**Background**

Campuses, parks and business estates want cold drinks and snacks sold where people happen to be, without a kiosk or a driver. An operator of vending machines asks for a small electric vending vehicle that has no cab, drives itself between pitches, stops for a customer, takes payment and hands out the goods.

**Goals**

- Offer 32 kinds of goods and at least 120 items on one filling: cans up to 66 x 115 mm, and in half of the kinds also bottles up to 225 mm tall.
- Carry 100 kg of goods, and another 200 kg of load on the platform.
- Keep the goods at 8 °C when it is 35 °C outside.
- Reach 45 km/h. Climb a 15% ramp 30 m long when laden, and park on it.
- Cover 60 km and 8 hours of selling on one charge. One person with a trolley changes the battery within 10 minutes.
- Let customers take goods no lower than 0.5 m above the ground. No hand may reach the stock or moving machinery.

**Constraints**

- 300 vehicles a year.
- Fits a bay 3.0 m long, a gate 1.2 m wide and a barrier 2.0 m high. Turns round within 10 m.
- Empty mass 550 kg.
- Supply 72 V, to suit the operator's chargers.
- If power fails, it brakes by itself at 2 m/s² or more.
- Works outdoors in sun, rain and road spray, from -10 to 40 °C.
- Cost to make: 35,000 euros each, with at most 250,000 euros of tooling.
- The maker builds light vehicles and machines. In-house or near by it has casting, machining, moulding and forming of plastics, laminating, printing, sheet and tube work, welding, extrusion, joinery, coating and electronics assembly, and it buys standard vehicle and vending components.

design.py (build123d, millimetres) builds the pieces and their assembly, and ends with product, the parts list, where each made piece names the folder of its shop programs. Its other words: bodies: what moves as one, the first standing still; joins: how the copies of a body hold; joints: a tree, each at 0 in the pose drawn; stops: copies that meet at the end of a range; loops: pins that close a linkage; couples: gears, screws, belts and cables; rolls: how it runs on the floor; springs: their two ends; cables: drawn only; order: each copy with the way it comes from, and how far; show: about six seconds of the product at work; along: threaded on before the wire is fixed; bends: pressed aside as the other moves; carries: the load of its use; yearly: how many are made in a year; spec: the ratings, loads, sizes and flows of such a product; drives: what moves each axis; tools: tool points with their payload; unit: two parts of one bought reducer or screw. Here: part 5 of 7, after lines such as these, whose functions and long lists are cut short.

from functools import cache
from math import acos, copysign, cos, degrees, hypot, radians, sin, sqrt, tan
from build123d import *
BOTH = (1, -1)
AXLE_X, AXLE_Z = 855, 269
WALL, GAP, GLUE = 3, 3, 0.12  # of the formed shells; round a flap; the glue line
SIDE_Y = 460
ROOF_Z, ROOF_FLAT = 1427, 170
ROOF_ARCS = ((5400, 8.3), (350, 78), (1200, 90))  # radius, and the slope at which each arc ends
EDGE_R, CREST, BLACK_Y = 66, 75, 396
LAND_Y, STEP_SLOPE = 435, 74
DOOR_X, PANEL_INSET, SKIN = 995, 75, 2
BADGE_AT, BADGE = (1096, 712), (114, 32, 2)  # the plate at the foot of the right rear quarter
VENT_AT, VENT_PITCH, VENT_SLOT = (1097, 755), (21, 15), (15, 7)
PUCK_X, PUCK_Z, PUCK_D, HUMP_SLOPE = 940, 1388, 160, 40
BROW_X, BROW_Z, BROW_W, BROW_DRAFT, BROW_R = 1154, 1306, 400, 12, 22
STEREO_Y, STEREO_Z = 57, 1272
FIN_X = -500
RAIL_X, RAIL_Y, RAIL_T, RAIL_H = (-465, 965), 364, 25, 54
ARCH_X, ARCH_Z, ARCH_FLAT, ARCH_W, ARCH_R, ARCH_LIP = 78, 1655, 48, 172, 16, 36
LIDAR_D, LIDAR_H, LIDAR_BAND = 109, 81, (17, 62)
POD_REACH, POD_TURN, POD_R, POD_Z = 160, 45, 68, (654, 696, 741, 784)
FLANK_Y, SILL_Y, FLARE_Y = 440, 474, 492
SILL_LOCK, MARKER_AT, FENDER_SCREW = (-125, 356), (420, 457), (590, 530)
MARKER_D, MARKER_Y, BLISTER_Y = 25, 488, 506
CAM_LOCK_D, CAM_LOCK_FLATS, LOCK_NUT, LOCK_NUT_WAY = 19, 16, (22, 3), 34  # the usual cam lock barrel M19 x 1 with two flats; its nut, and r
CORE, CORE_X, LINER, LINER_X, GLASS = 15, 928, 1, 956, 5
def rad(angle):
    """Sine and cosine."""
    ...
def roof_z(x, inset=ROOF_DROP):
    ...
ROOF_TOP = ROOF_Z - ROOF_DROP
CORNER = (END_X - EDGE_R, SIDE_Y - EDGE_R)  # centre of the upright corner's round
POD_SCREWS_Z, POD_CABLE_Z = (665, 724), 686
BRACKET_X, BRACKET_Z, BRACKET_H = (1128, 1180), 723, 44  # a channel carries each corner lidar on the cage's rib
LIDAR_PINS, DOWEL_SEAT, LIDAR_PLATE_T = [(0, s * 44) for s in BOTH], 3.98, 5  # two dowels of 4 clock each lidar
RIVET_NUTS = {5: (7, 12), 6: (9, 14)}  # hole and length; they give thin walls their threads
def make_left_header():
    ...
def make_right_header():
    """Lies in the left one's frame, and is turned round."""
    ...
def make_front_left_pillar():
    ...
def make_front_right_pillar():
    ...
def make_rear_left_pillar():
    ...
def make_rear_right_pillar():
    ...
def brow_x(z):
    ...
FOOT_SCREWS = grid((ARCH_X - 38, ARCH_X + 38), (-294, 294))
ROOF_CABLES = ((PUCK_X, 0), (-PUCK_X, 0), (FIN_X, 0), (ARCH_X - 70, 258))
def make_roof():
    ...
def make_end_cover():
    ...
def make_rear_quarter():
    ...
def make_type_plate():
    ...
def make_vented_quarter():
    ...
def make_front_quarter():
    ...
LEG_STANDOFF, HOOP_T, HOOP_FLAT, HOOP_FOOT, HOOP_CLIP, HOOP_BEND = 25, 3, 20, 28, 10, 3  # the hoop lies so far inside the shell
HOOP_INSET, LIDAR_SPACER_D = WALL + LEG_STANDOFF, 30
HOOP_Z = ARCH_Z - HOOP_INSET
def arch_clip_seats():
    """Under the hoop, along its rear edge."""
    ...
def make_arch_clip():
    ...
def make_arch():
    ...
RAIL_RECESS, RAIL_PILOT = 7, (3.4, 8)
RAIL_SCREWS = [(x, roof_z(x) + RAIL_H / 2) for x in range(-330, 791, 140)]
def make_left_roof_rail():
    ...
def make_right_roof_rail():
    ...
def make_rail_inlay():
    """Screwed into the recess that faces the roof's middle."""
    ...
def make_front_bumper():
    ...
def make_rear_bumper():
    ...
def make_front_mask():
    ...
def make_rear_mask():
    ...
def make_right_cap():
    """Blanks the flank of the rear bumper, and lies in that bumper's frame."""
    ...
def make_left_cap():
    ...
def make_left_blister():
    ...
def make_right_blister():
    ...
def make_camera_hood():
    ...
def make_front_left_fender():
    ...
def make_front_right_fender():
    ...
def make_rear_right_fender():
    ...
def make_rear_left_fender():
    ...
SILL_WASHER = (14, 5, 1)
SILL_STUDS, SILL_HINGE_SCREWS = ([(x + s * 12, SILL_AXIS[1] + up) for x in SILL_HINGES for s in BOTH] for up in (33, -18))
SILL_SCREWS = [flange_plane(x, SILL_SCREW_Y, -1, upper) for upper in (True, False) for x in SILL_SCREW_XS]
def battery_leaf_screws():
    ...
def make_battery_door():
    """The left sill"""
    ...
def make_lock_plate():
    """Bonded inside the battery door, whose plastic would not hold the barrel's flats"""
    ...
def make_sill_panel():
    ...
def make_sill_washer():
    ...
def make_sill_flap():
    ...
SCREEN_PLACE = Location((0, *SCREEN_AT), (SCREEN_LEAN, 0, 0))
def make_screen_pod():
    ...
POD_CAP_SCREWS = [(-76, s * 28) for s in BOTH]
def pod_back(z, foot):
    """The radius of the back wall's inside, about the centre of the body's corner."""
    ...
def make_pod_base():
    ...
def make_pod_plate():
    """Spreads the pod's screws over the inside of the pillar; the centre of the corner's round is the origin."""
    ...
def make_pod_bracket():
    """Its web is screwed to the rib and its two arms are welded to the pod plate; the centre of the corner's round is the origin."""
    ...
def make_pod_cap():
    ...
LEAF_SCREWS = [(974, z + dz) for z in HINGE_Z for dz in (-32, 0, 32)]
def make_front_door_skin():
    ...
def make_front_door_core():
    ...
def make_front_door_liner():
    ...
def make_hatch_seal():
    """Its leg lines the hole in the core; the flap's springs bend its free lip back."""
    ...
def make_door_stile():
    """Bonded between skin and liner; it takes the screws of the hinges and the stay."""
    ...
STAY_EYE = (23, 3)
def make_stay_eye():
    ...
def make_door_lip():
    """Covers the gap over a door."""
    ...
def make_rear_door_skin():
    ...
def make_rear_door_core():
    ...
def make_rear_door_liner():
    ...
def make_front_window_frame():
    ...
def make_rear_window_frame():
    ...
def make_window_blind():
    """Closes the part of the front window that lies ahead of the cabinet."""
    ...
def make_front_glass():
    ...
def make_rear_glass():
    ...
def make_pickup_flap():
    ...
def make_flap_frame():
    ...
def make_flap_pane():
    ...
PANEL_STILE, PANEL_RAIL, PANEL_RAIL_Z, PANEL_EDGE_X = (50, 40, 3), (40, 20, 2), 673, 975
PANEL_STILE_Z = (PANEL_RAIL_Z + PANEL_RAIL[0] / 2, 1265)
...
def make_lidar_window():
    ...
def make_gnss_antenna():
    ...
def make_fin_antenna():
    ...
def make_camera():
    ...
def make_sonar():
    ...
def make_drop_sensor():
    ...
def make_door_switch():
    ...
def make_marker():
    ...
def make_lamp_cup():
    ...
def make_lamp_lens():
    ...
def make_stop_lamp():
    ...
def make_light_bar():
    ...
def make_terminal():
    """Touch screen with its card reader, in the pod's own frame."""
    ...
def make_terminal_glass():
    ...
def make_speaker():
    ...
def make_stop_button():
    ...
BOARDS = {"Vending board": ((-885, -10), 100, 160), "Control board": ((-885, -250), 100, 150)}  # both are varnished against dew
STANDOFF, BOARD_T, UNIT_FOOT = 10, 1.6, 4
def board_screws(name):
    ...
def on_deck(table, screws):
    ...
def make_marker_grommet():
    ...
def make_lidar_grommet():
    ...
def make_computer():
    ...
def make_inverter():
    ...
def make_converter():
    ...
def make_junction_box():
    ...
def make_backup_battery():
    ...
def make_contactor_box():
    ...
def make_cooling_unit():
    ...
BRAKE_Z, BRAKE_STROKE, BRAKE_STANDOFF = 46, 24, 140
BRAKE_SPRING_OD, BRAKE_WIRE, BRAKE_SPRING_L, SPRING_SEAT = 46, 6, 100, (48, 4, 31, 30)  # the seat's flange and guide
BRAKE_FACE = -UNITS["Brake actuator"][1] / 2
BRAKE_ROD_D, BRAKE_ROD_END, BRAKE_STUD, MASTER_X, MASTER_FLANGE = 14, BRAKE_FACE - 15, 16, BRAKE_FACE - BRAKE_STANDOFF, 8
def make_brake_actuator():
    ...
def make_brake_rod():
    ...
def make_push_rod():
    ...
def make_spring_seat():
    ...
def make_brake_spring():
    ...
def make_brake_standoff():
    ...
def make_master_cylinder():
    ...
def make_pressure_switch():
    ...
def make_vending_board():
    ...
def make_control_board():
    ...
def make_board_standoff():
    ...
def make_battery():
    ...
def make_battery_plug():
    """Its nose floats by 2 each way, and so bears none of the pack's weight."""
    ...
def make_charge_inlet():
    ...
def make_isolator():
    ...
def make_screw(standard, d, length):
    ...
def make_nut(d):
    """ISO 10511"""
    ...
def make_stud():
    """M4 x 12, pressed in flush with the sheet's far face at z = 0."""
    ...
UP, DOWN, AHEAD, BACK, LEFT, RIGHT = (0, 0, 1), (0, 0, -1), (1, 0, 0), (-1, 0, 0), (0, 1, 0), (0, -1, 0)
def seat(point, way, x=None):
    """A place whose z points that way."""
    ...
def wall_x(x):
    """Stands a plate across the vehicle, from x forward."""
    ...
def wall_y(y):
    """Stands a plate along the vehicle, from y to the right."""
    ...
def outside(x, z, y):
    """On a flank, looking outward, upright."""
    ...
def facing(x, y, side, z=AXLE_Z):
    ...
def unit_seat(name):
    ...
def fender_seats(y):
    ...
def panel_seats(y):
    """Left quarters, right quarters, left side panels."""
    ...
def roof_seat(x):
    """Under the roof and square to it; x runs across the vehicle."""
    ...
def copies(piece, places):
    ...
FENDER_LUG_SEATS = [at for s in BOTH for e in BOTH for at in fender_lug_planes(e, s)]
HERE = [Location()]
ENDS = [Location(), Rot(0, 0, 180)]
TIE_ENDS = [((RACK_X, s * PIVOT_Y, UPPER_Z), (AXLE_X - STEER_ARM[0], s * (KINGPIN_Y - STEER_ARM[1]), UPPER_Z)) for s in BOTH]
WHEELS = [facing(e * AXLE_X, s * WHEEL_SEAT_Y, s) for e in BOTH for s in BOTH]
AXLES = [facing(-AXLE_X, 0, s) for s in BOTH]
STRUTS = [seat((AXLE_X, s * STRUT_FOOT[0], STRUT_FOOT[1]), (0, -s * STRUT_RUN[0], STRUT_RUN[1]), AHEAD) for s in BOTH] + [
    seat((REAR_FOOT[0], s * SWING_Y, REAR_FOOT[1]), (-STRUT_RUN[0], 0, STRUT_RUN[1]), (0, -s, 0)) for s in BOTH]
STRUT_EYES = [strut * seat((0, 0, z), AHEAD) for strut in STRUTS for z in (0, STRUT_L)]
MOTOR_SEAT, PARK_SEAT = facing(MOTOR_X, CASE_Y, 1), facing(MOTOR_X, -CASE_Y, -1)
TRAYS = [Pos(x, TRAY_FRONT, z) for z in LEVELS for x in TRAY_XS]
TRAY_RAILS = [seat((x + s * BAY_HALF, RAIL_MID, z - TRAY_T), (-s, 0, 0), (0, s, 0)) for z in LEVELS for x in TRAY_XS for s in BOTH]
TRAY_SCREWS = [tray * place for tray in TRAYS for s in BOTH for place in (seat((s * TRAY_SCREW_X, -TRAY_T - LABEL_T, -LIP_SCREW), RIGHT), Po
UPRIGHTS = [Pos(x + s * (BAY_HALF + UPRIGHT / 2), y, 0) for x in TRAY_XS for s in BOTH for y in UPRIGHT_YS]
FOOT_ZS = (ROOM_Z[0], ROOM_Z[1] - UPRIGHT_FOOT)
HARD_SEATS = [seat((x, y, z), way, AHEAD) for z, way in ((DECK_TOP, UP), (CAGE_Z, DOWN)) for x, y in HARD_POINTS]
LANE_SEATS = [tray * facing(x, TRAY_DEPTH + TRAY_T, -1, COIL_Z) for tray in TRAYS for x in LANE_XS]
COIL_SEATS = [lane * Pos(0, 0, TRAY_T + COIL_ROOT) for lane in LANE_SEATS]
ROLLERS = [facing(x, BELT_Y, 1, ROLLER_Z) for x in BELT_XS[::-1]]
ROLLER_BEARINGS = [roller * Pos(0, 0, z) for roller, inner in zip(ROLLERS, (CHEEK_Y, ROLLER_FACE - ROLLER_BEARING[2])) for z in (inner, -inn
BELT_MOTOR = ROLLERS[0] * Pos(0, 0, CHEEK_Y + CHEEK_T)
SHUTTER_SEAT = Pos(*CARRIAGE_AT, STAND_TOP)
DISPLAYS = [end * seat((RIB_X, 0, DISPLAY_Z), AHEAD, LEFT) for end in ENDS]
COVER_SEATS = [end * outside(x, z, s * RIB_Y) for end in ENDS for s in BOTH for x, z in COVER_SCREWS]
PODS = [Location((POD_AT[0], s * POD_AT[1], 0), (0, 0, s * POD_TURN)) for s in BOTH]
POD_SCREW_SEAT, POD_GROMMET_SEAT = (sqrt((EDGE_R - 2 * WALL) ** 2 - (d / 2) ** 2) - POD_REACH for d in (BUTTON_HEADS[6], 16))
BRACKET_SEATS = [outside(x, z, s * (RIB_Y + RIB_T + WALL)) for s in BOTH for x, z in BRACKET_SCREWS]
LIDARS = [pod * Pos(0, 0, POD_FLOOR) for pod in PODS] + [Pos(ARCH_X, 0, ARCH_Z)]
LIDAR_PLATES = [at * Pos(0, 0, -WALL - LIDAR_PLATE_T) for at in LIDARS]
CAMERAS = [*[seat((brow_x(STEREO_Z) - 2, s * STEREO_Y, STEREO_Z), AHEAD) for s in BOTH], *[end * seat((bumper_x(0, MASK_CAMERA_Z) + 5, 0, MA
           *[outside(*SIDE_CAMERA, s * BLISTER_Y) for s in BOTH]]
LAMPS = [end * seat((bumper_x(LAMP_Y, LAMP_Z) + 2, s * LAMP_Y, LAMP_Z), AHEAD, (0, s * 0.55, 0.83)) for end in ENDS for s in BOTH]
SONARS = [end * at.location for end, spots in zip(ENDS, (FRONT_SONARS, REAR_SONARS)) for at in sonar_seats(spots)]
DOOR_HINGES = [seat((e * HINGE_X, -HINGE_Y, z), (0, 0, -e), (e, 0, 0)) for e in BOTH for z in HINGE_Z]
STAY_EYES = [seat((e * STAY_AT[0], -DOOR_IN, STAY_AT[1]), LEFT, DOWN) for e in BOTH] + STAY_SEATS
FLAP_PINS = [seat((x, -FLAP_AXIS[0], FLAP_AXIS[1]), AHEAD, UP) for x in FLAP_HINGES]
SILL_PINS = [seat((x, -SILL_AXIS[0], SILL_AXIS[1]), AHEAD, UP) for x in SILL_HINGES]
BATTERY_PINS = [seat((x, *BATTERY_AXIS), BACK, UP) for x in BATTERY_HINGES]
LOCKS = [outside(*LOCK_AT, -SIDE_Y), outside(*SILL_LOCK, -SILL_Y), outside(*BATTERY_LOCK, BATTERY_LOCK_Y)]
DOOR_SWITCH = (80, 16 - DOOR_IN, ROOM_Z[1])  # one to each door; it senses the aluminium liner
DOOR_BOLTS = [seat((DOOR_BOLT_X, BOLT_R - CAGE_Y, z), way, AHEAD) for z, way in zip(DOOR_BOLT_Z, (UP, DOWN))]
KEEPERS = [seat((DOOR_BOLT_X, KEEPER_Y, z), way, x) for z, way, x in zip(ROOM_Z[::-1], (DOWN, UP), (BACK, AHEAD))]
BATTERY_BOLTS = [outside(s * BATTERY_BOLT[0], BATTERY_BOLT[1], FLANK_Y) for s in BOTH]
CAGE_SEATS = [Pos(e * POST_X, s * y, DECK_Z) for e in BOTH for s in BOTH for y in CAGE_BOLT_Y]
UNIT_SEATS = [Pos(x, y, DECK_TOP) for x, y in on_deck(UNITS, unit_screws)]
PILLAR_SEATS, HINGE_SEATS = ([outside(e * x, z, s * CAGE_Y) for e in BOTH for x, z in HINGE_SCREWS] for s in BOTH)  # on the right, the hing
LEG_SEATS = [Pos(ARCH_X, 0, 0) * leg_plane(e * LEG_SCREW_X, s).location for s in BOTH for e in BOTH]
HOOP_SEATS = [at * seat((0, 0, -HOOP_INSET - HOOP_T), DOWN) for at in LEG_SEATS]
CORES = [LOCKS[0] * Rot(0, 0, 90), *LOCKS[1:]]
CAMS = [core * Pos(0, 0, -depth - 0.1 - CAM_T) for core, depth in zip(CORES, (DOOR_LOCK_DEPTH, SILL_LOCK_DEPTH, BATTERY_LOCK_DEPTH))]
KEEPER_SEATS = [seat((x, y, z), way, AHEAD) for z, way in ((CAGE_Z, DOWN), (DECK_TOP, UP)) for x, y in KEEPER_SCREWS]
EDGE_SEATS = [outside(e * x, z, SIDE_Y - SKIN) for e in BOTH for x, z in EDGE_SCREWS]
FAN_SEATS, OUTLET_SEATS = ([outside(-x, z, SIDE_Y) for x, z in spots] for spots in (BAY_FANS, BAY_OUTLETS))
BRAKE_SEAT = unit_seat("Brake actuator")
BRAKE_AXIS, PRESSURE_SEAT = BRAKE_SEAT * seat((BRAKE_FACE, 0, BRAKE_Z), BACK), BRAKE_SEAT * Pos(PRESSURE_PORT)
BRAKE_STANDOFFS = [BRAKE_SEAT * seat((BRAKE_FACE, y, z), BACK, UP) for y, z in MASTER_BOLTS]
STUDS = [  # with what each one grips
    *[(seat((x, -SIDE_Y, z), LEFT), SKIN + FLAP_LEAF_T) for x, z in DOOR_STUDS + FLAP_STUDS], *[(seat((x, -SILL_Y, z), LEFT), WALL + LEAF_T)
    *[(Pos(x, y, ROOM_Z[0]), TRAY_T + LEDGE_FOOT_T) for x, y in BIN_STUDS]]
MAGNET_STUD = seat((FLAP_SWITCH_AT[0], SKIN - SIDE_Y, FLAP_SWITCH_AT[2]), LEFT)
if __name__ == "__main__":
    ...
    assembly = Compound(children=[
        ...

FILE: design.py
        *copies(make_rear_hub(), WHEELS[2:]),  # Rear hub
        *copies(make_gear_case(), AXLES[1:]),  # Gear case
        *copies(make_final_wheel(), AXLES[:1]),  # Final wheel
        *copies(make_side_gear(), AXLES[1:]),  # Side gear
        *copies(make_layshaft(), [facing(LAY_X, 0, 1)]),  # Layshaft
        *copies(make_input_shaft(), [facing(MOTOR_X, 0, 1)]),  # Input shaft
        *copies(make_motor_stator(), [MOTOR_SEAT]),  # Motor stator
        *copies(make_motor_rotor(), [MOTOR_SEAT]),  # Motor rotor
        *copies(make_screw("ISO4762", 8, 22), [MOTOR_SEAT * Pos(u, v, 10) for u, v in MOTOR_BOLTS]),  # Motor bolt
        *copies(make_parking_brake(), [PARK_SEAT]),  # Parking brake
        *copies(make_parking_disc(), [PARK_SEAT]),  # Parking disc
        *copies(make_screw("ISO4762", 8, 80), [PARK_SEAT * Pos(u, v, PARK_L) for u, v in PARK_BOLTS]),  # Parking screw
        # electrics
        *copies(make_battery(), HERE),  # Battery
        *copies(make_screw("ISO4762", 8, 22), [at * Pos(0, 0, BATTERY_EAR) for at in BATTERY_BOLTS]),  # Battery bolt
        *copies(make_battery_plug(), HERE),  # Battery plug
        *copies(make_screw("ISO4762", 6, 16), [seat((PLUG_AT[0] + s * 50, -FRAME_Y, PLUG_AT[1]), RIGHT) for s in BOTH]),  # Plug screw
        *copies(make_charge_inlet(), [outside(*CHARGE_AT, -FRAME_Y)]),  # Charge inlet
        *copies(make_isolator(), [outside(*ISOLATOR_AT, -FRAME_Y)]),  # Isolator
        *copies(make_computer(), [unit_seat("Computer")]),  # Computer
        *copies(make_inverter(), [unit_seat("Inverter")]),  # Inverter
        *copies(make_converter(), [unit_seat("Converter 12 V"), unit_seat("Converter 24 V")]),  # Converter
        *copies(make_junction_box(), [unit_seat("Front junction"), unit_seat("Rear junction")]),  # Junction box
        *copies(make_backup_battery(), [unit_seat("Backup battery")]),  # Backup battery
        *copies(make_contactor_box(), [unit_seat("Contactor box")]),  # Contactor box
        *copies(make_cooling_unit(), [unit_seat("Cooling unit")]),  # Cooling unit
        *copies(make_brake_actuator(), [BRAKE_SEAT]),  # Brake actuator
        *copies(make_brake_rod(), [BRAKE_SEAT]),  # Brake rod
        *copies(make_push_rod(), [BRAKE_AXIS * Pos(0, 0, BRAKE_FACE - BRAKE_ROD_END)]),  # Push rod
        *copies(make_spring_seat(), [BRAKE_AXIS, BRAKE_AXIS * seat((0, 0, BRAKE_SPRING_L + 2 * SPRING_SEAT[1]), DOWN)]),  # Spring seat
        *copies(make_brake_spring(), [BRAKE_AXIS * Pos(0, 0, SPRING_SEAT[1])]),  # Brake spring
        *copies(make_brake_standoff(), BRAKE_STANDOFFS),  # Brake standoff
        *copies(make_master_cylinder(), [BRAKE_SEAT]),  # Master cylinder
        *copies(make_pressure_switch(), [PRESSURE_SEAT]),  # Pressure switch
        *copies(make_screw("ISO4762", 6, 20), [at * Pos(0, 0, BRAKE_STANDOFF + MASTER_FLANGE) for at in BRAKE_STANDOFFS]),  # Master screw
        *copies(make_screw("ISO4762", 5, 16), [at * Pos(0, 0, UNIT_FOOT) for at in UNIT_SEATS]),  # Unit screw
        *copies(make_vending_board(), [Pos(*BOARDS["Vending board"][0], DECK_TOP + STANDOFF)]),  # Vending board
        *copies(make_control_board(), [Pos(*BOARDS["Control board"][0], DECK_TOP + STANDOFF)]),  # Control board
        *copies(make_board_standoff(), [Pos(x, y, DECK_TOP) for x, y in on_deck(BOARDS, board_screws)]),  # Board standoff
        *copies(make_screw("ISO4762", 3, 6), [Pos(x, y, DECK_TOP + STANDOFF + BOARD_T) for x, y in on_deck(BOARDS, board_screws)]),  # Board screw
        # cabinet
        *copies(make_floor_foam(), [Pos(0, 0, DECK_TOP)]),  # Floor foam
        *copies(make_floor_liner(), [Pos(0, 0, ROOM_Z[0] - LINER)]),  # Floor liner
        *copies(make_ceiling_foam(), [Pos(0, 0, CAGE_Z - FOAM)]),  # Ceiling foam
        *copies(make_ceiling_liner(), [Pos(0, 0, ROOM_Z[1])]),  # Ceiling liner
        *copies(make_back_liner(), [wall_y(ROOM_Y[1] + LINER)]),  # Back liner
        *copies(make_back_foam(), [wall_y(LAND_Y - LINER)]),  # Back foam
        *copies(make_back_skin(), [wall_y(LAND_Y)]),  # Back skin
        *copies(make_rear_wall_foam(), [wall_x(SHELL_X[0])]),  # Rear wall foam
        *copies(make_rear_wall_liner(), [wall_x(ROOM_X[0] - LINER)]),  # Rear wall liner
        *copies(make_front_wall_liner(), [wall_x(ROOM_X[1])]),  # Front wall liner
        *copies(make_front_wall_foam(), [wall_x(ROOM_X[1] + LINER)]),  # Front wall foam
        *copies(make_cabinet_face(), [wall_y(-CAGE_Y)]),  # Cabinet face
        *copies(make_door_seal(), [wall_y(-LAND_Y)]),  # Door seal
        *copies(make_bolt_keeper(), KEEPERS),  # Bolt keeper
        *copies(make_keeper_spacer(), KEEPER_SEATS),  # Keeper spacer
        *copies(make_screw("ISO4762", 6, 45), [at * Pos(0, 0, FOAM + LINER + KEEPER[3]) for at in KEEPER_SEATS]),  # Keeper screw
        *copies(make_cabinet_light(), [Pos(x, LIGHT_Y, ROOM_Z[1]) for x in TRAY_XS]),  # Cabinet light
        *copies(make_upright(), UPRIGHTS),  # Upright
        *copies(make_upright_foot(), [Pos(x, y, z) for z in FOOT_ZS for x, y in HARD_POINTS if x != FOOT_XS[1]]),  # Upright foot
        *copies(make_middle_foot(), [Pos(x, y, z) for z in FOOT_ZS for x, y in HARD_POINTS if x == FOOT_XS[1]]),  # Middle foot
        *copies(make_hard_point(), HARD_SEATS),  # Hard point
        *copies(make_screw("ISO4762", 6, 45), [at * Pos(0, 0, FOAM + LINER + UPRIGHT_FOOT) for at in HARD_SEATS]),  # Upright screw
        *copies(make_wall_duct(), [seat((ROOM_X[1], 0, ROOM_Z[1] - DUCT_H), AHEAD, DOWN)]),  # Wall duct
        *copies(make_ceiling_duct(), [Pos(0, 0, ROOM_Z[1])]),  # Ceiling duct
        *copies(make_tray_rail(), TRAY_RAILS),  # Tray rail
        *copies(make_front_runner(), TRAY_RAILS[::2]),  # Front runner
        *copies(make_rear_runner(), TRAY_RAILS[1::2]),  # Rear runner
        *copies(make_tray_latch(), [tray * wall_x(s * (TRAY_HALF + 3) - 2) for tray in TRAYS for s in BOTH]),  # Tray latch
        *copies(make_screw("TAPPING", 4.2, 9.5), [rail * Pos(u, v, 1.5) for rail in TRAY_RAILS for u, v in SLIDE_SCREWS]),  # Rail screw
        *copies(make_tray(), TRAYS),  # Tray
        *copies(make_screw("ISO7380", 4, 8), TRAY_SCREWS),  # Tray screw
        *copies(make_divider(), [tray * wall_x(x - 0.5) for tray in TRAYS for x in DIVIDER_XS]),  # Divider
        *copies(make_lane_motor(), LANE_SEATS),  # Lane motor
        *copies(make_lane_shaft(), LANE_SEATS),  # Lane shaft
        *copies(make_screw("ISO4762", 3, 8), [lane * Pos(u, v, TRAY_T) for lane in LANE_SEATS for u, v in MOTOR_SCREWS]),  # Lane screw
        *copies(make_coil_adapter(), COIL_SEATS),  # Coil adapter
        *copies(make_screw("ISO4762", 3, 10), [at * Pos(0, 0, ADAPTER_FACE) for at in COIL_SEATS]),  # Adapter screw
        *copies(make_coil(), COIL_SEATS),  # Coil
        *copies(make_label_strip(), [tray * wall_y(-TRAY_T) for tray in TRAYS]),  # Label strip
        *copies(make_riser_rod(), [tray * wall_x(x) for tray in TRAYS for x in LANE_XS]),  # Riser rod
        *copies(make_riser_web(), [tray * wall_x(x - TRAY_T / 2) for tray in TRAYS for x in LANE_XS]),  # Riser web
        *copies(make_screw("TAPPING", 4.2, 9.5), [tray * seat((0, -TRAY_T - LABEL_T, -LIP_SCREW), RIGHT) for tray in TRAYS]),  # Label screw
        *copies(make_belt_cheek(), [wall_y(BELT_Y + CHEEK_Y + CHEEK_T)]),  # Belt cheek
        *copies(make_outer_cheek(), [wall_y(BELT_Y - CHEEK_Y)]),  # Outer cheek
        *copies(make_belt_fence(), HERE),  # Belt fence
        *copies(make_belt_foot(), [Pos(x, BELT_Y, 0) for x in BELT_FEET]),  # Belt foot
        *copies(make_belt_bed(), [Pos(0, BELT_Y, ROLLER_Z)]),  # Belt bed

        *copies(make_screw("TAPPING", 4.2, 13), [seat((x, BELT_Y + s * (CHEEK_Y + CHEEK_T) - TRAY_T * (s < 0 and x in BED_SCREWS), z), (0, s, 0)) for s in BOTH for x, z in CHEEK_SCREWS]),  # Cheek screw
        *copies(make_belt_roller(), ROLLERS[:1]),  # Belt roller
        *copies(make_idler_roller(), ROLLERS[1:]),  # Idler roller
        *copies(make_idler_shaft(), ROLLERS[1:]),  # Idler shaft
        *copies(make_screw("ISO4762", 4, JACK_L), [ROLLERS[1] * seat((JACK_L - TAKE_UP, u, v), AHEAD) for u, v in JACK_HOLES]),  # Jack screw
        *copies(make_roller_bearing_inner(), ROLLER_BEARINGS),  # Roller bearing inner
        *copies(make_roller_bearing_outer(), ROLLER_BEARINGS),  # Roller bearing outer
        *copies(make_belt(), HERE),  # Belt
        *copies(make_belt_motor(), [BELT_MOTOR]),  # Belt motor
        *copies(make_belt_output(), [BELT_MOTOR]),  # Belt output
        *copies(make_screw("ISO10642", 4, 12), [BELT_MOTOR * seat((u, v, 0.3 - CHEEK_T), DOWN) for u, v in BELT_MOTOR_SCREWS]),  # Belt motor screw
        *copies(make_pickup_bin(), HERE),  # Pickup bin
        *copies(make_bin_wall(), [wall_x(BIN_X[0] - TRAY_T)]),  # Bin wall
        *copies(make_bin_end(), [wall_x(BIN_X[1])]),  # Bin end
        *copies(make_drop_sensor(), [wall_x(x - CURTAIN_T) for x in (BIN_X[0] - TRAY_T, ROOM_X[1])]),  # Drop sensor
        *copies(make_belt_ledge(), HERE),  # Belt ledge
        *copies(make_belt_guard(), HERE),  # Belt guard
        *copies(make_screw("TAPPING", 4.2, 9.5), [seat((ROOM_X[0] + TRAY_T, y, z), AHEAD) for y, z in GUARD_SCREWS]),  # Guard screw
        *copies(make_shutter_stand(), [SHUTTER_SEAT]),  # Shutter stand
        *copies(make_shutter_slide(), [SHUTTER_SEAT]),  # Shutter slide
        *copies(make_shutter_carriage(), [SHUTTER_SEAT]),  # Shutter carriage
        *copies(make_screw("TAPPING", 4.2, 9.5), [SHUTTER_SEAT * Pos(u, v, 3) for u, v in STAND_SCREWS]),  # Stand screw
        *copies(make_shutter(), HERE),  # Shutter
        *copies(make_screw("ISO7380", 4, 8), [Pos(*CARRIAGE_AT, SHUTTER_Z) * Pos(u, v, SHUTTER_T) for u, v in CARRIAGE_SCREWS]),  # Shutter screw
        *copies(make_flap_lock(), [Pos(FLAP_BOLT_AT)]),  # Flap lock
        *copies(make_flap_bolt(), [Pos(FLAP_BOLT_AT)]),  # Flap bolt
        *copies(make_flap_switch(), [Pos(FLAP_SWITCH_AT)]),  # Flap switch
        *copies(make_door_switch(), [seat((e * DOOR_SWITCH[0], *DOOR_SWITCH[1:]), DOWN, AHEAD) for e in BOTH]),  # Door switch
        # cage
        *copies(make_cage_foot(), [Location((e * POST_X, 0, DECK_TOP), (0, 0, 90 - 90 * s)) for e in BOTH for s in BOTH]),  # Cage foot
        *copies(make_cage_post(), [seat((e * POST_X, s * CAGE_MID, CAGE_Z - POST_L / 2), (0, s, 0), UP) for e in BOTH for s in BOTH]),  # Cage post
        *copies(make_cant_rail(), [seat((0, s * CANT_Y, CAGE_Z + CAGE / 2), DOWN, AHEAD) for s in BOTH]),  # Cant rail
        *copies(make_roof_bow(), [seat((x, 0, CAGE_Z + CAGE / 2), DOWN, LEFT) for x in (-POST_X, *FOOT_XS, POST_X)]),  # Roof bow
        *copies(make_roof_rib(), [wall_y(RIB_Y + RIB_T), wall_y(-RIB_Y)]),  # Roof rib
        *copies(make_arch_beam(), [Pos(ARCH_X, 0, ROOF_TOP - WALL)]),  # Arch beam
        *copies(make_roof_stiffener(), [roof_seat(x) * Pos(0, 0, -ROOF_BEAD - STIFFENER[0] / 2) for x in STIFFENER_XS]),  # Roof stiffener
        *copies(make_panel_stile(), [seat((e * POST_FACE, SIDE_Y - SKIN, sum(PANEL_STILE_Z) / 2), RIGHT, (0, 0, e)) for e in BOTH]),  # Panel stile
        *copies(make_panel_rail(), [seat((0, SIDE_Y - SKIN - PANEL_RAIL[1] / 2, PANEL_RAIL_Z), LEFT)]),  # Panel rail
        *copies(make_bulkhead(), HERE),  # Bulkhead
        *copies(make_display_carrier(), [end * wall_x(RIB_X - 3) for end in ENDS]),  # Display carrier
        *copies(make_screw("ISO4762", 6, 25), [at * Pos(0, 0, DECK_T + FOOT_T) for at in CAGE_SEATS]),  # Cage screw
        *copies(make_display(), DISPLAYS),  # Display
        *copies(make_screw("ISO4762", 4, 10), [at * seat((u, v, -3), DOWN) for at in DISPLAYS for u, v in DISPLAY_SCREWS]),  # Display screw
        # upper skin
        *copies(make_roof(), HERE),  # Roof
        *copies(make_end_cover(), ENDS),  # End cover
        *copies(make_cover_stile(), [end * wall_y(y) for end in ENDS for y in (RIB_Y, COVER_STILE_T - RIB_Y)]),  # Cover stile
        *copies(make_cover_insert(), [at * Pos(0, 0, -COVER_STILE_T) for at in COVER_SEATS]),  # Cover insert
        *copies(make_screw("ISO7380", 5, 16), [at * Pos(0, 0, RIB_T) for at in COVER_SEATS]),  # Cover screw
        *copies(make_roof_bead(), [end * wall_y(BLACK_Y) for end in ENDS]),  # Roof bead
        *copies(make_header_bead(), [end * wall_y(CAGE_Y) for end in ENDS]),  # Header bead
        *copies(make_stiffener_bead(), [roof_seat(x) * Pos(0, 0, -ROOF_BEAD) for x in STIFFENER_XS]),  # Stiffener bead
        *copies(make_rail_bead(), [wall_y(SIDE_Y - SKIN - PANEL_RAIL[1])]),  # Rail bead
        *copies(make_edge_seal(), [end * wall_y(BLACK_Y + 2) for end in ENDS]),  # Edge seal
        *copies(make_left_header(), HERE),  # Left header
        *copies(make_right_header(), ENDS[1:]),  # Right header
        *copies(make_front_left_pillar(), HERE),  # Front left pillar
        *copies(make_front_right_pillar(), HERE),  # Front right pillar
        *copies(make_rear_left_pillar(), ENDS[1:]),  # Rear left pillar
        *copies(make_rear_right_pillar(), ENDS[1:]),  # Rear right pillar
        *copies(make_front_quarter(), [Pos(0, s * (SIDE_Y - SKIN / 2), 0) for s in BOTH]),  # Front quarter
        *copies(make_rear_quarter(), [ENDS[1] * Pos(0, SIDE_Y - SKIN / 2, 0)]),  # Rear quarter
        *copies(make_type_plate(), [outside(-BADGE_AT[0], BADGE_AT[1], -SIDE_Y)]),  # Type plate
        *copies(make_vented_quarter(), [ENDS[1] * Pos(0, SKIN / 2 - SIDE_Y, 0)]),  # Vented quarter
        *copies(make_front_side_panel(), HERE),  # Front side panel
        *copies(make_rear_side_panel(), HERE),  # Rear side panel
        *copies(make_air_inlet(), [outside(*INLET_AT, SIDE_Y)]),  # Air inlet
        *copies(make_bay_fan(), FAN_SEATS),  # Bay fan
        *copies(make_bay_outlet(), OUTLET_SEATS),  # Bay outlet
        *copies(make_panel_boss(), panel_seats(LAND_Y)),  # Panel boss
        *copies(make_screw("truss", 6, 12), panel_seats(SIDE_Y) + fender_seats(FLARE_Y) + [at * Pos(0, 0, SKIN) for at in EDGE_SEATS]),  # Panel screw
        *copies(make_left_roof_rail(), [Pos(0, RAIL_Y, 0)]),  # Left roof rail
        *copies(make_right_roof_rail(), [Pos(0, -RAIL_Y, 0)]),  # Right roof rail
        *copies(make_rail_inlay(), [wall_y(y) for y in (RAIL_Y + RAIL_RECESS, SKIN - RAIL_Y - RAIL_RECESS)]),  # Rail inlay
        *copies(make_screw("TAPPING", 4.2, 9.5), [seat((x, s * (RAIL_Y + RAIL_RECESS - SKIN), z), (0, -s, 0)) for s in BOTH for x, z in RAIL_SCREWS]),  # Inlay screw
        *copies(make_arch(), [Pos(ARCH_X, 0, 0)]),  # Arch
        *copies(make_arch_clip(), arch_clip_seats()),  # Arch clip
        *copies(make_arch_hoop(), [Pos(ARCH_X, 0, 0)]),  # Arch hoop
        *copies(make_arch_standoff(), [at * Pos(0, 0, -HOOP_INSET) for at in LEG_SEATS]),  # Arch standoff
        *copies(make_lidar_spacer(), [Pos(ARCH_X, 0, HOOP_Z)]),  # Lidar spacer
        *copies(make_screw("ISO7380", 6, 40), [seat((ARCH_X, 0, HOOP_Z - HOOP_T), DOWN)]),  # Hoop screw
        *copies(make_screw("ISO7380", 6, 20), [Pos(x, y, ROOF_TOP + HOOP_T) for x, y in FOOT_SCREWS]),  # Foot screw
        *copies(make_screw("ISO7380", 5, 12), LEG_SEATS + HOOP_SEATS),  # Arch screw
        *copies(make_lidar_grommet(), [pod * seat((POD_GROMMET_SEAT, 0, POD_CABLE_Z), BACK) for pod in PODS] + [Pos(*ROOF_CABLES[3], ROOF_TOP)]),  # Lidar grommet
        *copies(make_lidar_case(), LIDARS),  # Lidar case
        *copies(make_lidar_window(), [at * Pos(0, 0, LIDAR_BAND[0]) for at in LIDARS]),  # Lidar window
        *copies(make_lidar_plate(), LIDAR_PLATES),  # Lidar plate
        *copies(make_lidar_dowel(), [at * Pos(u, v) for at in LIDAR_PLATES for u, v in LIDAR_PINS]),  # Lidar dowel
        *copies(make_screw("ISO4762", 6, 16), [at * seat((0, 0, 0), DOWN) for at in LIDAR_PLATES[:2]]),  # Lidar screw
        *copies(make_pod_base(), PODS),  # Pod base
        *copies(make_pod_cap(), PODS),  # Pod cap
        *copies(make_screw("TAPPING", 4.2, 16), [pod * seat((u, v, POD_Z[2] - WALL), DOWN) for pod in PODS for u, v in POD_CAP_SCREWS]),  # Pod cap screw
        *copies(make_pod_plate(), [pod * Pos(-POD_REACH, 0, 0) for pod in PODS]),  # Pod plate
        *copies(make_pod_bracket(), [Location((CORNER[0], s * CORNER[1], BRACKET_Z), (90 - 90 * s, 0, 0)) for s in BOTH]),  # Pod bracket
        *copies(make_screw("ISO7380", 5, 8), BRACKET_SEATS),  # Bracket screw
        *copies(make_screw("ISO7380", 6, 20), [pod * seat((POD_SCREW_SEAT, 0, z), BACK) for pod in PODS for z in POD_SCREWS_Z]),  # Pod screw
        *copies(make_nut(6), [pod * seat((pod_back(z + 5, POD_Z[0]) - POD_REACH, 0, z), AHEAD) for pod in PODS for z in POD_SCREWS_Z]),  # Pod nut
        *copies(make_screen_pod(), [SCREEN_PLACE]),  # Screen pod
        *copies(make_terminal(), [SCREEN_PLACE * Pos(0, -GLUE, 0)]),  # Terminal
        *copies(make_terminal_glass(), [SCREEN_PLACE * Pos(0, -GLUE, 0)]),  # Terminal glass
        *copies(make_gnss_antenna(), [Pos(e * PUCK_X, 0, PUCK_Z + GLUE) for e in BOTH]),  # Gnss antenna
        *copies(make_fin_antenna(), [seat((FIN_X, 0, roof_z(FIN_X)), (FIN_X + ROOF_FLAT, 0, ROOF_ARCS[0][0]), None)]),  # Fin antenna
        *copies(make_camera(), CAMERAS),  # Camera
        *copies(make_camera_bar(), [seat((brow_x(STEREO_Z) - 34, 0, STEREO_Z), AHEAD)]),  # Camera bar
        *copies(make_stop_lamp(), [seat((-brow_x(STEREO_Z), 0, STEREO_Z), (-rad(BROW_DRAFT)[1], 0, rad(BROW_DRAFT)[0]), LEFT)]),  # Stop lamp
        *copies(make_speaker(), [outside(*VENT_AT, s * LAND_Y) for s in BOTH]),  # Speaker
        *copies(make_stop_button(), [outside(*STOP_BUTTON, SIDE_Y)]),  # Stop button
        # lower skin
        *copies(make_front_bumper(), HERE),  # Front bumper
        *copies(make_rear_bumper(), ENDS[1:]),  # Rear bumper
        *copies(make_front_mask(), HERE),  # Front mask
        *copies(make_rear_mask(), ENDS[1:]),  # Rear mask
        *copies(make_left_cap(), ENDS[1:]),  # Left cap
        *copies(make_right_cap(), ENDS[1:]),  # Right cap
        *copies(make_left_blister(), HERE),  # Left blister
        *copies(make_right_blister(), HERE),  # Right blister
        *copies(make_camera_hood(), HERE),  # Camera hood
        *copies(make_front_left_fender(), HERE),  # Front left fender
        *copies(make_front_right_fender(), HERE),  # Front right fender
        *copies(make_rear_left_fender(), ENDS[1:]),  # Rear left fender
        *copies(make_rear_right_fender(), ENDS[1:]),  # Rear right fender
        *copies(make_screw("ISO7380", 5, 12), [at.location for at in FENDER_LUG_SEATS]),  # Fender screw
        *copies(make_sill_panel(), HERE),  # Sill panel
        *copies(make_sill_washer(), [at.location for at in SILL_SCREWS]),  # Sill washer
        *copies(make_screw("truss", 5, 10), [at.offset(SILL_WASHER[2]).location for at in SILL_SCREWS]),  # Sill screw
        *copies(make_sill_flap(), HERE),  # Sill flap
        *copies(make_battery_door(), HERE),  # Battery door
        *copies(make_lock_plate(), [LOCKS[2] * Pos(0, 0, -WALL - SKIN)]),  # Lock plate
        *copies(make_lamp_cup(), LAMPS),  # Lamp cup
        *copies(make_lamp_lens(), LAMPS[:2]),  # Headlamp lens
        *copies(make_lamp_lens(), LAMPS[2:]),  # Tail lamp lens
        *copies(make_light_bar(), HERE),  # Light bar
        *copies(make_sonar(), SONARS),  # Sonar
        *copies(make_marker_grommet(), [outside(*MARKER_AT, s * FLANK_Y) for s in BOTH]),  # Marker grommet
        *copies(make_marker(), [outside(*MARKER_AT, s * MARKER_Y) for s in BOTH]),  # Marker
        # doors
        *copies(make_front_door_skin(), HERE),  # Front door skin
        *copies(make_front_door_core(), HERE),  # Front door core
        *copies(make_front_door_liner(), HERE),  # Front door liner
        *copies(make_front_window_frame(), HERE),  # Front window frame
        *copies(make_front_glass(), HERE),  # Front glass
        *copies(make_window_blind(), HERE),  # Window blind
        *copies(make_rear_door_skin(), HERE),  # Rear door skin
        *copies(make_rear_door_core(), HERE),  # Rear door core
        *copies(make_rear_door_liner(), HERE),  # Rear door liner
        *copies(make_rear_window_frame(), HERE),  # Rear window frame
        *copies(make_rear_glass(), HERE),  # Rear glass
        *copies(make_mullion_spacer(), HERE),  # Mullion spacer
        *copies(make_mullion(), [wall_y(-CAGE_Y)]),  # Mullion
        *copies(make_meeting_seal(), [wall_y(-LAND_Y)]),  # Meeting seal
        *copies(make_door_bolt_case(), DOOR_BOLTS),  # Door bolt case
        *copies(make_spring_bolt(), DOOR_BOLTS),  # Door bolt
        *copies(make_screw("ISO10642", 4, 12), [outside(x, z, 0.3 - LAND_Y) for x, z in MULLION_SCREWS]),  # Mullion screw
        *copies(make_pickup_flap(), HERE),  # Pickup flap
        *copies(make_flap_frame(), HERE),  # Flap frame
        *copies(make_flap_pane(), HERE),  # Flap pane
        *copies(make_flap_grip(), HERE),  # Flap grip
        *copies(make_flap_striker(), HERE),  # Flap striker
        *copies(make_flap_magnet(), [MAGNET_STUD * Pos(0, 0, WALL)]),  # Flap magnet
        *copies(make_hatch_seal(), HERE),  # Hatch seal
        *copies(make_shutter_keeper(), HERE),  # Shutter keeper
        *copies(make_door_lip(), [Pos(0, -SIDE_Y - 0.75, 0) * end for end in ENDS]),  # Door lip
        *copies(make_door_stile(), [Pos(0, SKIN + CORE / 2 - SIDE_Y, 0) * end * wall_y(CORE / 2) for end in ENDS]),  # Door stile
        *copies(make_screw("ISO7380", 5, 16), [seat((e * x, SKIN + CORE + 3 - SIDE_Y, z), LEFT) for e in BOTH for x, z in LEAF_SCREWS]),  # Leaf screw
        *copies(make_stay_eye(), STAY_EYES),  # Stay eye
        *copies(make_screw("ISO7380", 5, 16), [at * Pos(0, 0, STAY_EYE[1]) for at in STAY_EYES]),  # Stay screw
        *copies(make_door_hinge_base(), DOOR_HINGES),  # Door hinge base
        *copies(make_door_hinge_leaf(), DOOR_HINGES),  # Door hinge leaf
        *copies(make_screw("ISO7380", 5, 20), [at * Pos(0, 0, WALL + 4) for at in HINGE_SEATS]),  # Hinge screw
        *copies(make_screw("ISO7380", 5, 16), [at * Pos(0, 0, WALL) for at in PILLAR_SEATS]),  # Pillar screw
        *copies(make_flap_hinge_base(), FLAP_PINS),  # Flap hinge base
        *copies(make_flap_hinge_leaf(), FLAP_PINS),  # Flap hinge leaf
        *copies(make_sill_hinge_base(), SILL_PINS),  # Sill hinge base
        *copies(make_sill_hinge_leaf(), SILL_PINS),  # Sill hinge leaf
        *copies(make_battery_hinge_base(), BATTERY_PINS),  # Battery hinge base
        *copies(make_battery_hinge_leaf(), BATTERY_PINS),  # Battery hinge leaf
        *copies(make_screw("TAPPING", 4.2, 13), [outside(x, z, FLANK_Y + 3) for x, z in BATTERY_HINGE_SCREWS]),  # Battery hinge screw
        *copies(make_screw("truss", 4, 8), [at.location * seat((0, 0, -WALL), DOWN) for at in battery_leaf_screws()]),  # Battery leaf screw
        *copies(make_screw("ISO7380", 4, 8), [outside(x, z, -FRAME_Y - LEAF_T) for x, z in SILL_HINGE_SCREWS]),  # Sill hinge screw
        *copies(make_stud(), [at for at, grip in STUDS] + [MAGNET_STUD]),  # Flush stud
        *copies(make_nut(4), [at * Pos(0, 0, grip) for at, grip in STUDS]),  # Stud nut
        *copies(make_door_lock(), LOCKS[:1]),  # Door lock
        *copies(make_door_lock_core(), CORES[:1]),  # Door lock core
        *copies(make_door_handle(), CORES[:1]),  # Door handle
        *copies(make_sill_lock(), LOCKS[1:2]),  # Sill lock
        *copies(make_sill_lock_core(), CORES[1:2]),  # Sill lock core
        *copies(make_battery_lock(), LOCKS[2:]),  # Battery lock
        *copies(make_battery_lock_core(), CORES[2:]),  # Battery lock core
        *copies(make_door_cam(), CAMS[:1]),  # Door cam
        *copies(make_sill_cam(), CAMS[1:2]),  # Sill cam
        *copies(make_lock_cam(), CAMS[2:]),  # Lock cam
        *copies(make_lock_nut(), [at * seat((0, 0, -grip), DOWN) for at, grip in zip(LOCKS, (SKIN, WALL, WALL + SKIN))]),  # Lock nut
        *copies(make_screw("truss", 4, 6), [cam * seat((0, 0, 0), DOWN) for cam in CAMS]),  # Cam screw
    ])


# ---------------------------------------------------------------- the product
STEEL, STRONG, SHEET, BAR, PROFILE = "mild steel S235", "structural steel S355", "aluminium 5052-H32", "aluminium 6061-T6", "aluminium 6063-T6"
TOUGH = "alloy steel 42CrMo4"
WHITE, GREY, BLACK, FRAME, BARE, ZINC, FOAMED = "#f1f1ef paint", "#b9bbb8 paint", "#0b0c0e paint", "#17181a paint", "aluminium", "zinc steel", "#3c3c3a plastic"
BALL_JOINT, DAMPER = "booted press-in ball joint 38 with flange, ball 25, taper stud 16", "coil-over shock absorber 318 long, with bushed eyes and stops at 27 of bump and 30 of rebound"
INNER_END, OUTER_END = "sealed axial ball joint, ball 25, spigot M14, shank M14 left-hand", "booted tie rod end, shank M14 right-hand, taper stud 16"
PIVOT_BUSH, SWING_BUSH = "bonded suspension bush 10 x 28 x 40, steel shell and sleeve", "voided suspension bush 10 x 52 x 50, steel shell and sleeve"
ROAD_WHEEL = "alloy wheel 16 x 5.5, 3 holes on 112, with tyre 165/40 R16"
RACK_SET, SERVO = "steering rack and pinion set, module 1.5, 104 stroke, with bellows", "steering servo 12 V 300 W with 50:1 worm gear and angle sensor"
TRANSAXLE, MOTOR = "axle gearbox with differential, two helical stages, 9.86:1, side gears splined ANSI B92.1 22T 24/48 30 degrees", "traction motor 72 V 5 kW, 18 N m, 65 N m peak, 5000 rpm, with resolver"
PARK, BRAKE_SERVO = "spring-applied holding brake, size 14, 12 V 55 W, set to 50 N m", "back-drivable ball-screw cylinder 12 V 150 W, 2 kN, with a holding brake that lets go without current"
LANE_DRIVE, BELT_DRIVE = "vending gear motor 24 V 5 W, 25 rpm, with home switch and blocking diodes for matrix wiring", "gear motor 24 V 20 W, 75 rpm, hollow shaft"
SHUTTER_DRIVE, FLAP_LOCK = "linear actuator, motor 24 V 20 W on a self-locking lead screw, 262 stroke, with driver and end switches", "solenoid bolt 8, 24 V 8 W, 12 stroke, with bolt switch"
LIDAR, TERMINAL, LAMP = "16-channel lidar 109, 12 V 12 W", "touch terminal 10.1 inch with card reader, 12 V 12 W", "round LED lamp 112, 12 V 10 W"
DOOR_HINGE, FLAP_HINGE, SILL_HINGE, BATTERY_HINGE = "concealed door hinge 76, with stop and hold-open at 95 degrees", "spring-closing flap hinge 36", "gooseneck screw-on hinge 40, with stop at 90 degrees", "stop hinge 50, 90 degrees, one leaf tapped M4"
DOOR_LOCK, SILL_CAM_LOCK, BATTERY_CAM_LOCK = "swing-handle cam lock M19 x 28", "cam lock M19 x 10", "cam lock M19 x 46.5"
DOOR_SPRING_BOLT = "spring bolt 8 with tapered tip and rest position, tapped M4"
HUB_BEARING = "sealed double-row taper roller wheel bearing unit 25 x 52 x 43, greased for life"
TRAY_SLIDE = "telescopic slide 35 x 12.7 with bracket, 400 travel, 45 kg a pair, locks when in"


def made(folder, material, finish):
    return {"folder": folder, "material": material, "finish": finish}


def bought(name, finish, grams, threads=None, **more):
    return {"bought": name, "finish": finish, "grams": grams, **({"threads": threads} if threads else {}), **more}


def thread(d, pitch, start, end, male=False):
    return {"male": male, "d": d, "pitch": pitch, "from": start, "to": end}


def core_thread(depth):
    return thread(4, 0.7, (0, 0, -depth - CAM_T), (0, 0, 7.5 - depth - CAM_T))


def barrel_thread(depth):
    return thread(CAM_LOCK_D, 1, (0, 0, -1), (0, 0, -depth), True)


def truss_screw(d, pitch, length, finish="blackened steel"):
    return bought(f"truss-head socket screw M{d} x {length}", finish, round(d * d * (length + d) / 160), [thread(d, pitch, (0, 0, 0), (0, 0, -length), True)])


def runner_threads(side):
    lip = TRAY_FRONT - RAIL_MID
    return [thread(4, 0.7, *[(side * (lip + depth), LIP_SCREW - TRAY_T, RUNNER_TAB) for depth in (0, RUNNER_T)]), thread(4, 0.7, *[(side * (lip + FLOOR_SCREW), depth, RUNNER_TAB) for depth in (0, RUNNER_T)])]


def rivet_nut(d, pitch):
    hole, length = RIVET_NUTS[d]
    return bought(f"steel rivet nut M{d}, {hole} x {length}, small head", ZINC, d - 3, [thread(d, pitch, (0, 0, -WALL), (0, 0, -length))])


def shank_bolt(length):
    return bought(f"hexagon bolt with plain shank, ISO 4014, M10 x {length}, class 10.9", ZINC, round(12 + 0.6 * length), [thread(10, 1.5, (0, 0, 26 - length), (0, 0, -length), True)])


def rod_end(name):
    return bought(name, ZINC, 150, [thread(14, 2, (BALL_SHANK, 0, 0), (BALL_SHANK + BALL_THREAD, 0, 0), True)])


def ball_stud(name):
    return bought(name, "blackened steel", 110, [thread(12, 1.75, *[(0, 0, z) for z in STUD_THREAD], True)])


def n(name, *numbers):
    """The names of copies; a range stands for its numbers."""
    return [f"{name}-{k}" for item in numbers or (1,) for k in (item if isinstance(item, range) else [item])]


def upto(count, first=1):
    return range(first, first + count)


def ones(*names):
    return [f"{name}-1" for name in names]

def studs(first):
    """Four flush studs with their nuts."""
    return n("Flush stud", upto(4, first)) + n("Stud nut", upto(4, first))


def join(kind, these, those):
    """Each of these to its share of those, in order."""
    count = max(len(these), len(those))
    return [[these[k * len(these) // count], those[k * len(those) // count], kind] for k in range(count)]


def join_all(kind, these, those):
    return [[a, b, kind] for a in these for b in those]


def put(names, way=UP, travel=100):
    return {"put": [names] if isinstance(names, str) else names, "from": tuple(Vector(way).normalized()), "travel": travel}


def each(names, way, travel):
    return [put(name, way, travel) for name in names]


def thread_in(names, *path):
    return {"put": [names] if isinstance(names, str) else names, "path": list(path)}


def put_along(name, places, travel=40, first=1, way=UP):
    """Each copy along its own axis."""
    return [put(f"{name}-{k}", (place * Pos(way)).position - place.position, travel) for k, place in enumerate(places, first)]


def group(name, *steps):
    return {"group": name, "steps": list(steps)}


def hinge(name, on, at, axis, **more):
    return {"name": name, "type": "hinge", "on": on, "moves": name, "at": tuple(at), "axis": tuple(axis), **more}


def slide(name, on, at, axis, stroke, **more):
    return {"name": name, "type": "slide", "on": on, "moves": name, "at": tuple(at), "axis": tuple(axis), "range": [0, stroke], **more}


def spot(place, point=(0, 0, 0)):
    return tuple((place * Pos(point)).position)


def heading(place):
    return tuple(Plane(place).z_dir)


CASE_THREADS = [*[thread(10, 1.5, (u, v, s * CASE_Y), (u, v, s * (CASE_Y - 16))) for s in BOTH for u, v in AXLE_BOLTS],
                *[thread(8, 1.25, (sum(GEAR_R) + u, v, -CASE_Y), (sum(GEAR_R) + u, v, 16 - CASE_Y)) for u, v in MOTOR_BOLTS],
                *[thread(8, 1.25, (sum(GEAR_R) + u, v, CASE_Y), (sum(GEAR_R) + u, v, CASE_Y - 16)) for u, v in PARK_BOLTS]]
HANDS = ((1, "left", 1), (2, "right", -1))
SPIRALS = upto(len(LANE_SEATS))
bodies, joints, loops, springs, joins = {"body": []}, [], [], [], []

# Front corners: two wishbones, a knuckle on two ball joints, and a tie rod to the rack
ARM_SWING, AXLE_SWING = [-14.3, 8], [-4.5, 4.2]  # from the dampers' rebound stops to their bump stops
bodies["steering"] = ones("Rack") + n("Inner rod end", 1, 2)
bodies["steering pinion"] = ones("Pinion", "Steering output")
joints += [{"name": "steering", "type": "slide", "on": "body", "moves": "steering", "at": (RACK_X, 0, RACK_Z), "axis": LEFT, "range": [-RACK_TRAVEL, RACK_TRAVEL]},
           hinge("steering pinion", "body", (PINION_X, 0, RACK_Z), UP)]
for k, hand, s in HANDS:
    low, high, lever = 2 * k - 1, 2 * k, f"{hand.title()} steering arm-1"
    for arm, name, z in ((low, "lower", LOWER_Z), (high, "upper", UPPER_Z)):
        pair = (2 * arm - 1, 2 * arm)
        bodies[f"{hand} {name} arm"] = n("Wishbone leg", *pair) + n("Arm eye", *pair) + n("Pivot bush", *pair) + n("Arm boss", arm) + n("Ball housing", arm)
        joints.append(hinge(f"{hand} {name} arm", "body", (AXLE_X, s * PIVOT_Y, z), (s, 0, 0), **({"range": ARM_SWING} if arm == low else {})))
        joins += join("weld", n("Wishbone leg", *pair), n("Arm eye", *pair)) + join("weld", n("Wishbone leg", *pair), n("Arm boss", arm))
    bodies[f"{hand} lower arm"] += n("Arm lug", low, high) + n("Damper sleeve", low) + n("Strut bolt", low) + n("Strut nut", low)
    joins += join("weld", n("Arm lug", low, high), n("Wishbone leg", 2 * low - 1, 2 * low))
    bodies[f"{hand} knuckle"] = [*[f"{p}-{k}" for p in ("Knuckle web", "Knuckle foot", "Outer rod stud", "Spindle", "Hub bearing inner", "Hub washer", "Hub bolt", "Caliper")],
                                 *n("Caliper bolt", low, high), *n("Ball stud", low, high), *n("Ball nut", low, high, 4 + k), lever]
    joins += join_all("weld", n("Knuckle web", k), n("Knuckle foot", k) + [lever] + n("Spindle", k))
    bodies[f"{hand} tie rod"] = [f"{p}-{k}" for p in ("Tie rod", "Inner rod stud", "Outer rod end", "Inner jam nut", "Outer jam nut")]
    bodies[f"front {hand} wheel"] = [*[f"{p}-{k}" for p in ("Front hub", "Hub bearing outer", "Brake disc", "Wheel", "Tyre")], *n("Circlip", 2 + k), *n("Wheel bolt", upto(3, 3 * k - 2))]
    joins += join("press", n("Hub bearing outer", k), n("Front hub", k)) + join("snap", n("Circlip", 2 + k), n("Front hub", k))
    joints += [{"name": f"{hand} knuckle", "type": "ball", "on": f"{hand} lower arm", "moves": f"{hand} knuckle", "at": (AXLE_X, s * KINGPIN_Y, LOWER_Z), "axis": UP},
               {"name": f"{hand} tie rod", "type": "ball", "on": "steering", "moves": f"{hand} tie rod", "at": TIE_ENDS[k - 1][0], "axis": UP},
               hinge(f"front {hand} wheel", f"{hand} knuckle", spot(WHEELS[k - 1]), LEFT)]
    loops += [{"between": [f"{hand} upper arm", f"{hand} knuckle"], "type": "ball", "at": (AXLE_X, s * KINGPIN_Y, UPPER_Z), "axis": UP},
              {"between": [f"{hand} tie rod", f"{hand} knuckle"], "type": "ball", "at": TIE_ENDS[k - 1][1], "axis": UP}]

# Rear axle: two welded halves, each on its pivot, bolted to the gearbox between them
bodies["rear axle"] = [*n("Trailing arm", upto(4)), *n("Arm web", 1, 2), *n("Circlip", 1, 2), *n("Swing eye", 1, 2), *n("Swing bush", 1, 2), *n("Axle tube", 1, 2), *n("Axle flange", 1, 2), *n("Caliper plate", 1, 2), *n("Flange bolt", upto(12)),
                       *ones("Gear case", "Motor stator", "Parking brake"), *n("Motor bolt", upto(4)), *n("Parking screw", upto(3)), *n("Wheel bearing outer", 1, 2), *n("Damper sleeve", 5, 7),
                       *n("Caliper", 3, 4), *n("Caliper bolt", upto(4, 5)), *n("Strut bolt", 5, 7), *n("Strut nut", 5, 7)]
bodies["layshaft"], bodies["motor rotor"] = ones("Layshaft"), ones("Input shaft", "Motor rotor", "Parking disc")
joints += [hinge("rear axle", "body", (SWING_AT[0], 0, SWING_AT[1]), LEFT, range=AXLE_SWING),
           hinge("layshaft", "rear axle", (LAY_X, 0, AXLE_Z), LEFT), hinge("motor rotor", "rear axle", (MOTOR_X, 0, AXLE_Z), LEFT)]
for k, hand, s in HANDS:
    bodies[f"rear {hand} wheel"] = [*n("Half shaft", k), *n("Rear hub", k), *[f"{p}-{k + 2}" for p in ("Brake disc", "Wheel", "Tyre", "Hub washer", "Hub bolt")],
                                    *n("Wheel bearing inner", k), *n("Wheel bolt", upto(3, 3 * k + 4)), "Final wheel-1" if k == 1 else "Side gear-1"]
    joints.append(hinge(f"rear {hand} wheel", "rear axle", spot(WHEELS[k + 1]), LEFT))
    joins += join_all("weld", n("Trailing arm", 2 * k - 1, 2 * k), n("Axle tube", k) + n("Swing eye", k) + n("Arm web", k))
    joins += join("weld", n("Axle tube", k), n("Axle flange", k) + n("Caliper plate", k))
    joins += join("press", n("Wheel bearing outer", k), n("Axle tube", k)) + join("press", n("Wheel bearing inner", k), n("Half shaft", k))
joins += join("press", n("Pivot bush", upto(8)) + n("Swing bush", 1, 2) + n("Ball housing", upto(4)), n("Arm eye", upto(8)) + n("Swing eye", 1, 2) + n("Arm boss", upto(4)))
joins += join("snap", n("Circlip", 1, 2), n("Axle tube", 1, 2))

# Coil-over dampers
COIL_SPRINGS = n("Front spring", 1, 2) + n("Rear spring", 1, 2)
for k, (corner, link) in enumerate((("front left", "left lower arm"), ("front right", "right lower arm"), ("rear left", "rear axle"), ("rear right", "rear axle")), 1):
    strut, spring = STRUTS[k - 1], COIL_SPRINGS[k - 1]
    bodies[f"{corner} damper rod"], bodies[f"{corner} damper"] = n("Damper rod", k) + n("Bump packer", k) * (k < 3), n("Damper body", k)
    pin = heading(STRUT_EYES[2 * k - 1])
    joints += [hinge(f"{corner} damper rod", "body", spot(strut, (0, 0, STRUT_L)), pin),
               {"name": f"{corner} damper", "type": "slide", "on": f"{corner} damper rod", "moves": f"{corner} damper", "at": spot(strut), "axis": heading(strut)}]
    loops.append({"between": [f"{corner} damper", link], "at": spot(strut), "axis": pin})
    springs.append({"copy": spring, "from": [f"{corner} damper", spot(strut, (0, 0, SEATS[0]))], "to": [f"{corner} damper rod", spot(strut, (0, 0, SEATS[0] + SPRING_L))]})
joins += join("press", n("Bump packer", 1, 2), n("Damper rod", 1, 2))

# Brake servo, trays, spirals, belt
DOOR_OPEN, FLAP_OPEN, SILL_OPEN, BATTERY_OPEN, LOCK_TURN = 95, 80, 90, 90, 90
FRONT_OPEN = {"door lock": LOCK_TURN, "front door": DOOR_OPEN}
UNBOLTED = {**FRONT_OPEN, "top bolt": BOLT_STROKE, "bottom bolt": BOLT_STROKE}
bodies["brake"] = ones("Brake rod", "Push rod") + n("Spring seat", 2)
joints.append(slide("brake", "body", spot(BRAKE_SEAT, (0, 0, BRAKE_Z)), BACK, BRAKE_STROKE))
springs.append({"copy": "Brake spring-1", "from": ["body", spot(BRAKE_AXIS, (0, 0, SPRING_SEAT[1]))], "to": ["brake", spot(BRAKE_AXIS, (0, 0, SPRING_SEAT[1] + BRAKE_SPRING_L))]})
for t, tray in enumerate(TRAYS, 1):
    lanes = upto(LANES, LANES * (t - 1) + 1)
    bodies[f"tray {t}"] = [*[f"{p}-{t}" for p in ("Tray", "Front runner", "Rear runner", "Label strip", "Label screw")], *n("Divider", upto(LANES + 1, (LANES + 1) * (t - 1) + 1)), *n("Lane motor", lanes),
                           *n("Lane screw", upto(2 * LANES, 2 * lanes[0] - 1)), *n("Tray screw", upto(4, 4 * t - 3)), *n("Riser rod", lanes), *n("Riser web", lanes), *n("Tray latch", 2 * t - 1, 2 * t)]
    joints.append(slide(f"tray {t}", "body", spot(tray), RIGHT, TRAY_TRAVEL, after={**UNBOLTED, "rear door": DOOR_OPEN}, holds_by=[f"Front runner-{t}", f"Tray rail-{2 * t - 1}"]))
    for k in lanes:
        bodies[f"spiral {k}"] = [f"{p}-{k}" for p in ("Lane shaft", "Coil adapter", "Adapter screw", "Coil")]
        joints.append(hinge(f"spiral {k}", f"tray {t}", spot(COIL_SEATS[k - 1]), RIGHT))
joins += join("press", n("Coil", SPIRALS), n("Coil adapter", SPIRALS)) + join("weld", n("Riser rod", SPIRALS), n("Label strip", upto(len(TRAYS)))) + join("weld", n("Riser web", SPIRALS), n("Riser rod", SPIRALS))
bodies["belt"], bodies["belt idler"] = ones("Belt roller", "Belt output") + n("Roller bearing inner", 1, 2), ones("Idler roller") + n("Roller bearing outer", 3, 4)
joints += [hinge("belt", "body", spot(ROLLERS[0]), LEFT), hinge("belt idler", "body", spot(ROLLERS[1]), LEFT)]
joins += [*join("press", n("Roller bearing inner", upto(4)), ones("Belt roller", "Idler shaft")), *join("press", n("Roller bearing outer", 3, 4), ones("Idler roller")), ["Roller bearing outer-1", "Belt cheek-1", "glue"]]

# Doors, flaps, locks and the battery
for k, door in enumerate(("Front", "Rear"), 1):
    stile, lip = f"Door stile-{k}", f"Door lip-{k}"
    skin, core, liner, frame, glass = ones(*[f"{door} {p}" for p in ("door skin", "door core", "door liner", "window frame", "glass")])
    bodies[f"{door.lower()} door"] = [skin, core, liner, frame, glass, stile, lip, *n("Door hinge leaf", 2 * k - 1, 2 * k), *n("Leaf screw", upto(6, 6 * k - 5)), *n("Stay eye", k), *n("Stay screw", k)]
    joins += [[skin, core, "glue"], [core, liner, "glue"], [liner, frame, "glue"], [frame, glass, "glue"], [skin, lip, "glue"], *join("glue", [stile], [skin, liner])]
bodies["front door"] += ones("Door lock", "Window blind", "Hatch seal", "Shutter keeper", "Lock nut") + n("Flap hinge base", 1, 2) + studs(1)
bodies["rear door"] += ones("Mullion spacer", "Mullion", "Meeting seal") + n("Door bolt case", 1, 2) + n("Mullion screw", upto(4))
bodies["pickup flap"] = ones("Pickup flap", "Flap frame", "Flap pane", "Flap grip", "Flap striker", "Flap magnet") + n("Flap hinge leaf", 1, 2) + studs(5) + n("Flush stud", 17)
bodies["flap bolt"], bodies["shutter"] = ones("Flap bolt"), ones("Shutter", "Shutter carriage") + n("Shutter screw", upto(4))
bodies["sill flap"] = ones("Sill flap", "Sill lock") + n("Lock nut", 2) + n("Sill hinge leaf", 1, 2) + studs(9)
bodies["battery door"] = ones("Battery door", "Battery lock", "Lock plate") + n("Lock nut", 3) + n("Battery hinge leaf", 1, 2) + n("Battery leaf screw", upto(6))
bodies["battery"], bodies["front bolt"], bodies["rear bolt"] = ones("Battery"), n("Battery bolt", 1), n("Battery bolt", 2)
UNSCREWED = 18 * 360
BAY_OPEN = {"battery lock": LOCK_TURN, "battery door": BATTERY_OPEN}
joints += [hinge("front door", "body", spot(DOOR_HINGES[0]), UP, range=[0, DOOR_OPEN], after={"door lock": LOCK_TURN}, holds_by=["Door hinge leaf-1", "Door hinge base-1"]),
           hinge("rear door", "body", spot(DOOR_HINGES[2]), DOWN, range=[0, DOOR_OPEN], after=UNBOLTED, holds_by=["Door hinge leaf-3", "Door hinge base-3"]),
           hinge("pickup flap", "front door", spot(FLAP_PINS[0]), BACK, range=[0, FLAP_OPEN], holds_by="hand"),
           slide("flap bolt", "body", FLAP_BOLT_AT, BACK, FLAP_BOLT_STROKE), slide("shutter", "body", (*CARRIAGE_AT, SHUTTER_Z), LEFT, SHUTTER_STROKE, after={"flap bolt": FLAP_BOLT_STROKE}),
           hinge("sill flap", "body", spot(SILL_PINS[0]), AHEAD, range=[0, SILL_OPEN], after={"sill lock": LOCK_TURN}),
           hinge("battery door", "body", spot(BATTERY_PINS[0]), BACK, range=[0, BATTERY_OPEN], after={"battery lock": LOCK_TURN}),
           slide("battery", "body", (0, 0, BATTERY_Z[0]), LEFT, 860, comes_out=True, after={**BAY_OPEN, "front bolt": UNSCREWED, "rear bolt": UNSCREWED})]  # onto a trolley
for place, name in zip(BATTERY_BOLTS, ("front bolt", "rear bolt")):
    joints.append({**hinge(name, "body", spot(place), LEFT, range=[0, UNSCREWED], after=BAY_OPEN), "type": "screw", "pitch": 1.25, "comes_out": True})
for k, (place, name) in enumerate(zip(DOOR_BOLTS, ("top bolt", "bottom bolt")), 1):
    bodies[name] = n("Door bolt", k)
    joints.append(slide(name, "rear door", spot(place), -Vector(heading(place)), BOLT_STROKE, after=FRONT_OPEN, holds_by=[f"Door bolt-{k}", f"Door bolt case-{k}"]))
for k, (lock, on, cam) in enumerate((("Door", "front door", "Door cam-1"), ("Sill", "sill flap", "Sill cam-1"), ("Battery", "battery door", "Lock cam-1")), 1):
    bodies[f"{lock.lower()} lock"] = [f"{lock} lock core-1", cam, f"Cam screw-{k}"]
    joints.append(hinge(f"{lock.lower()} lock", on, spot(LOCKS[k - 1]), heading(LOCKS[k - 1]), range=[0, LOCK_TURN], holds_by=[f"{lock} lock core-1", f"{lock} lock-1"]))
bodies["door lock"] += ones("Door handle")
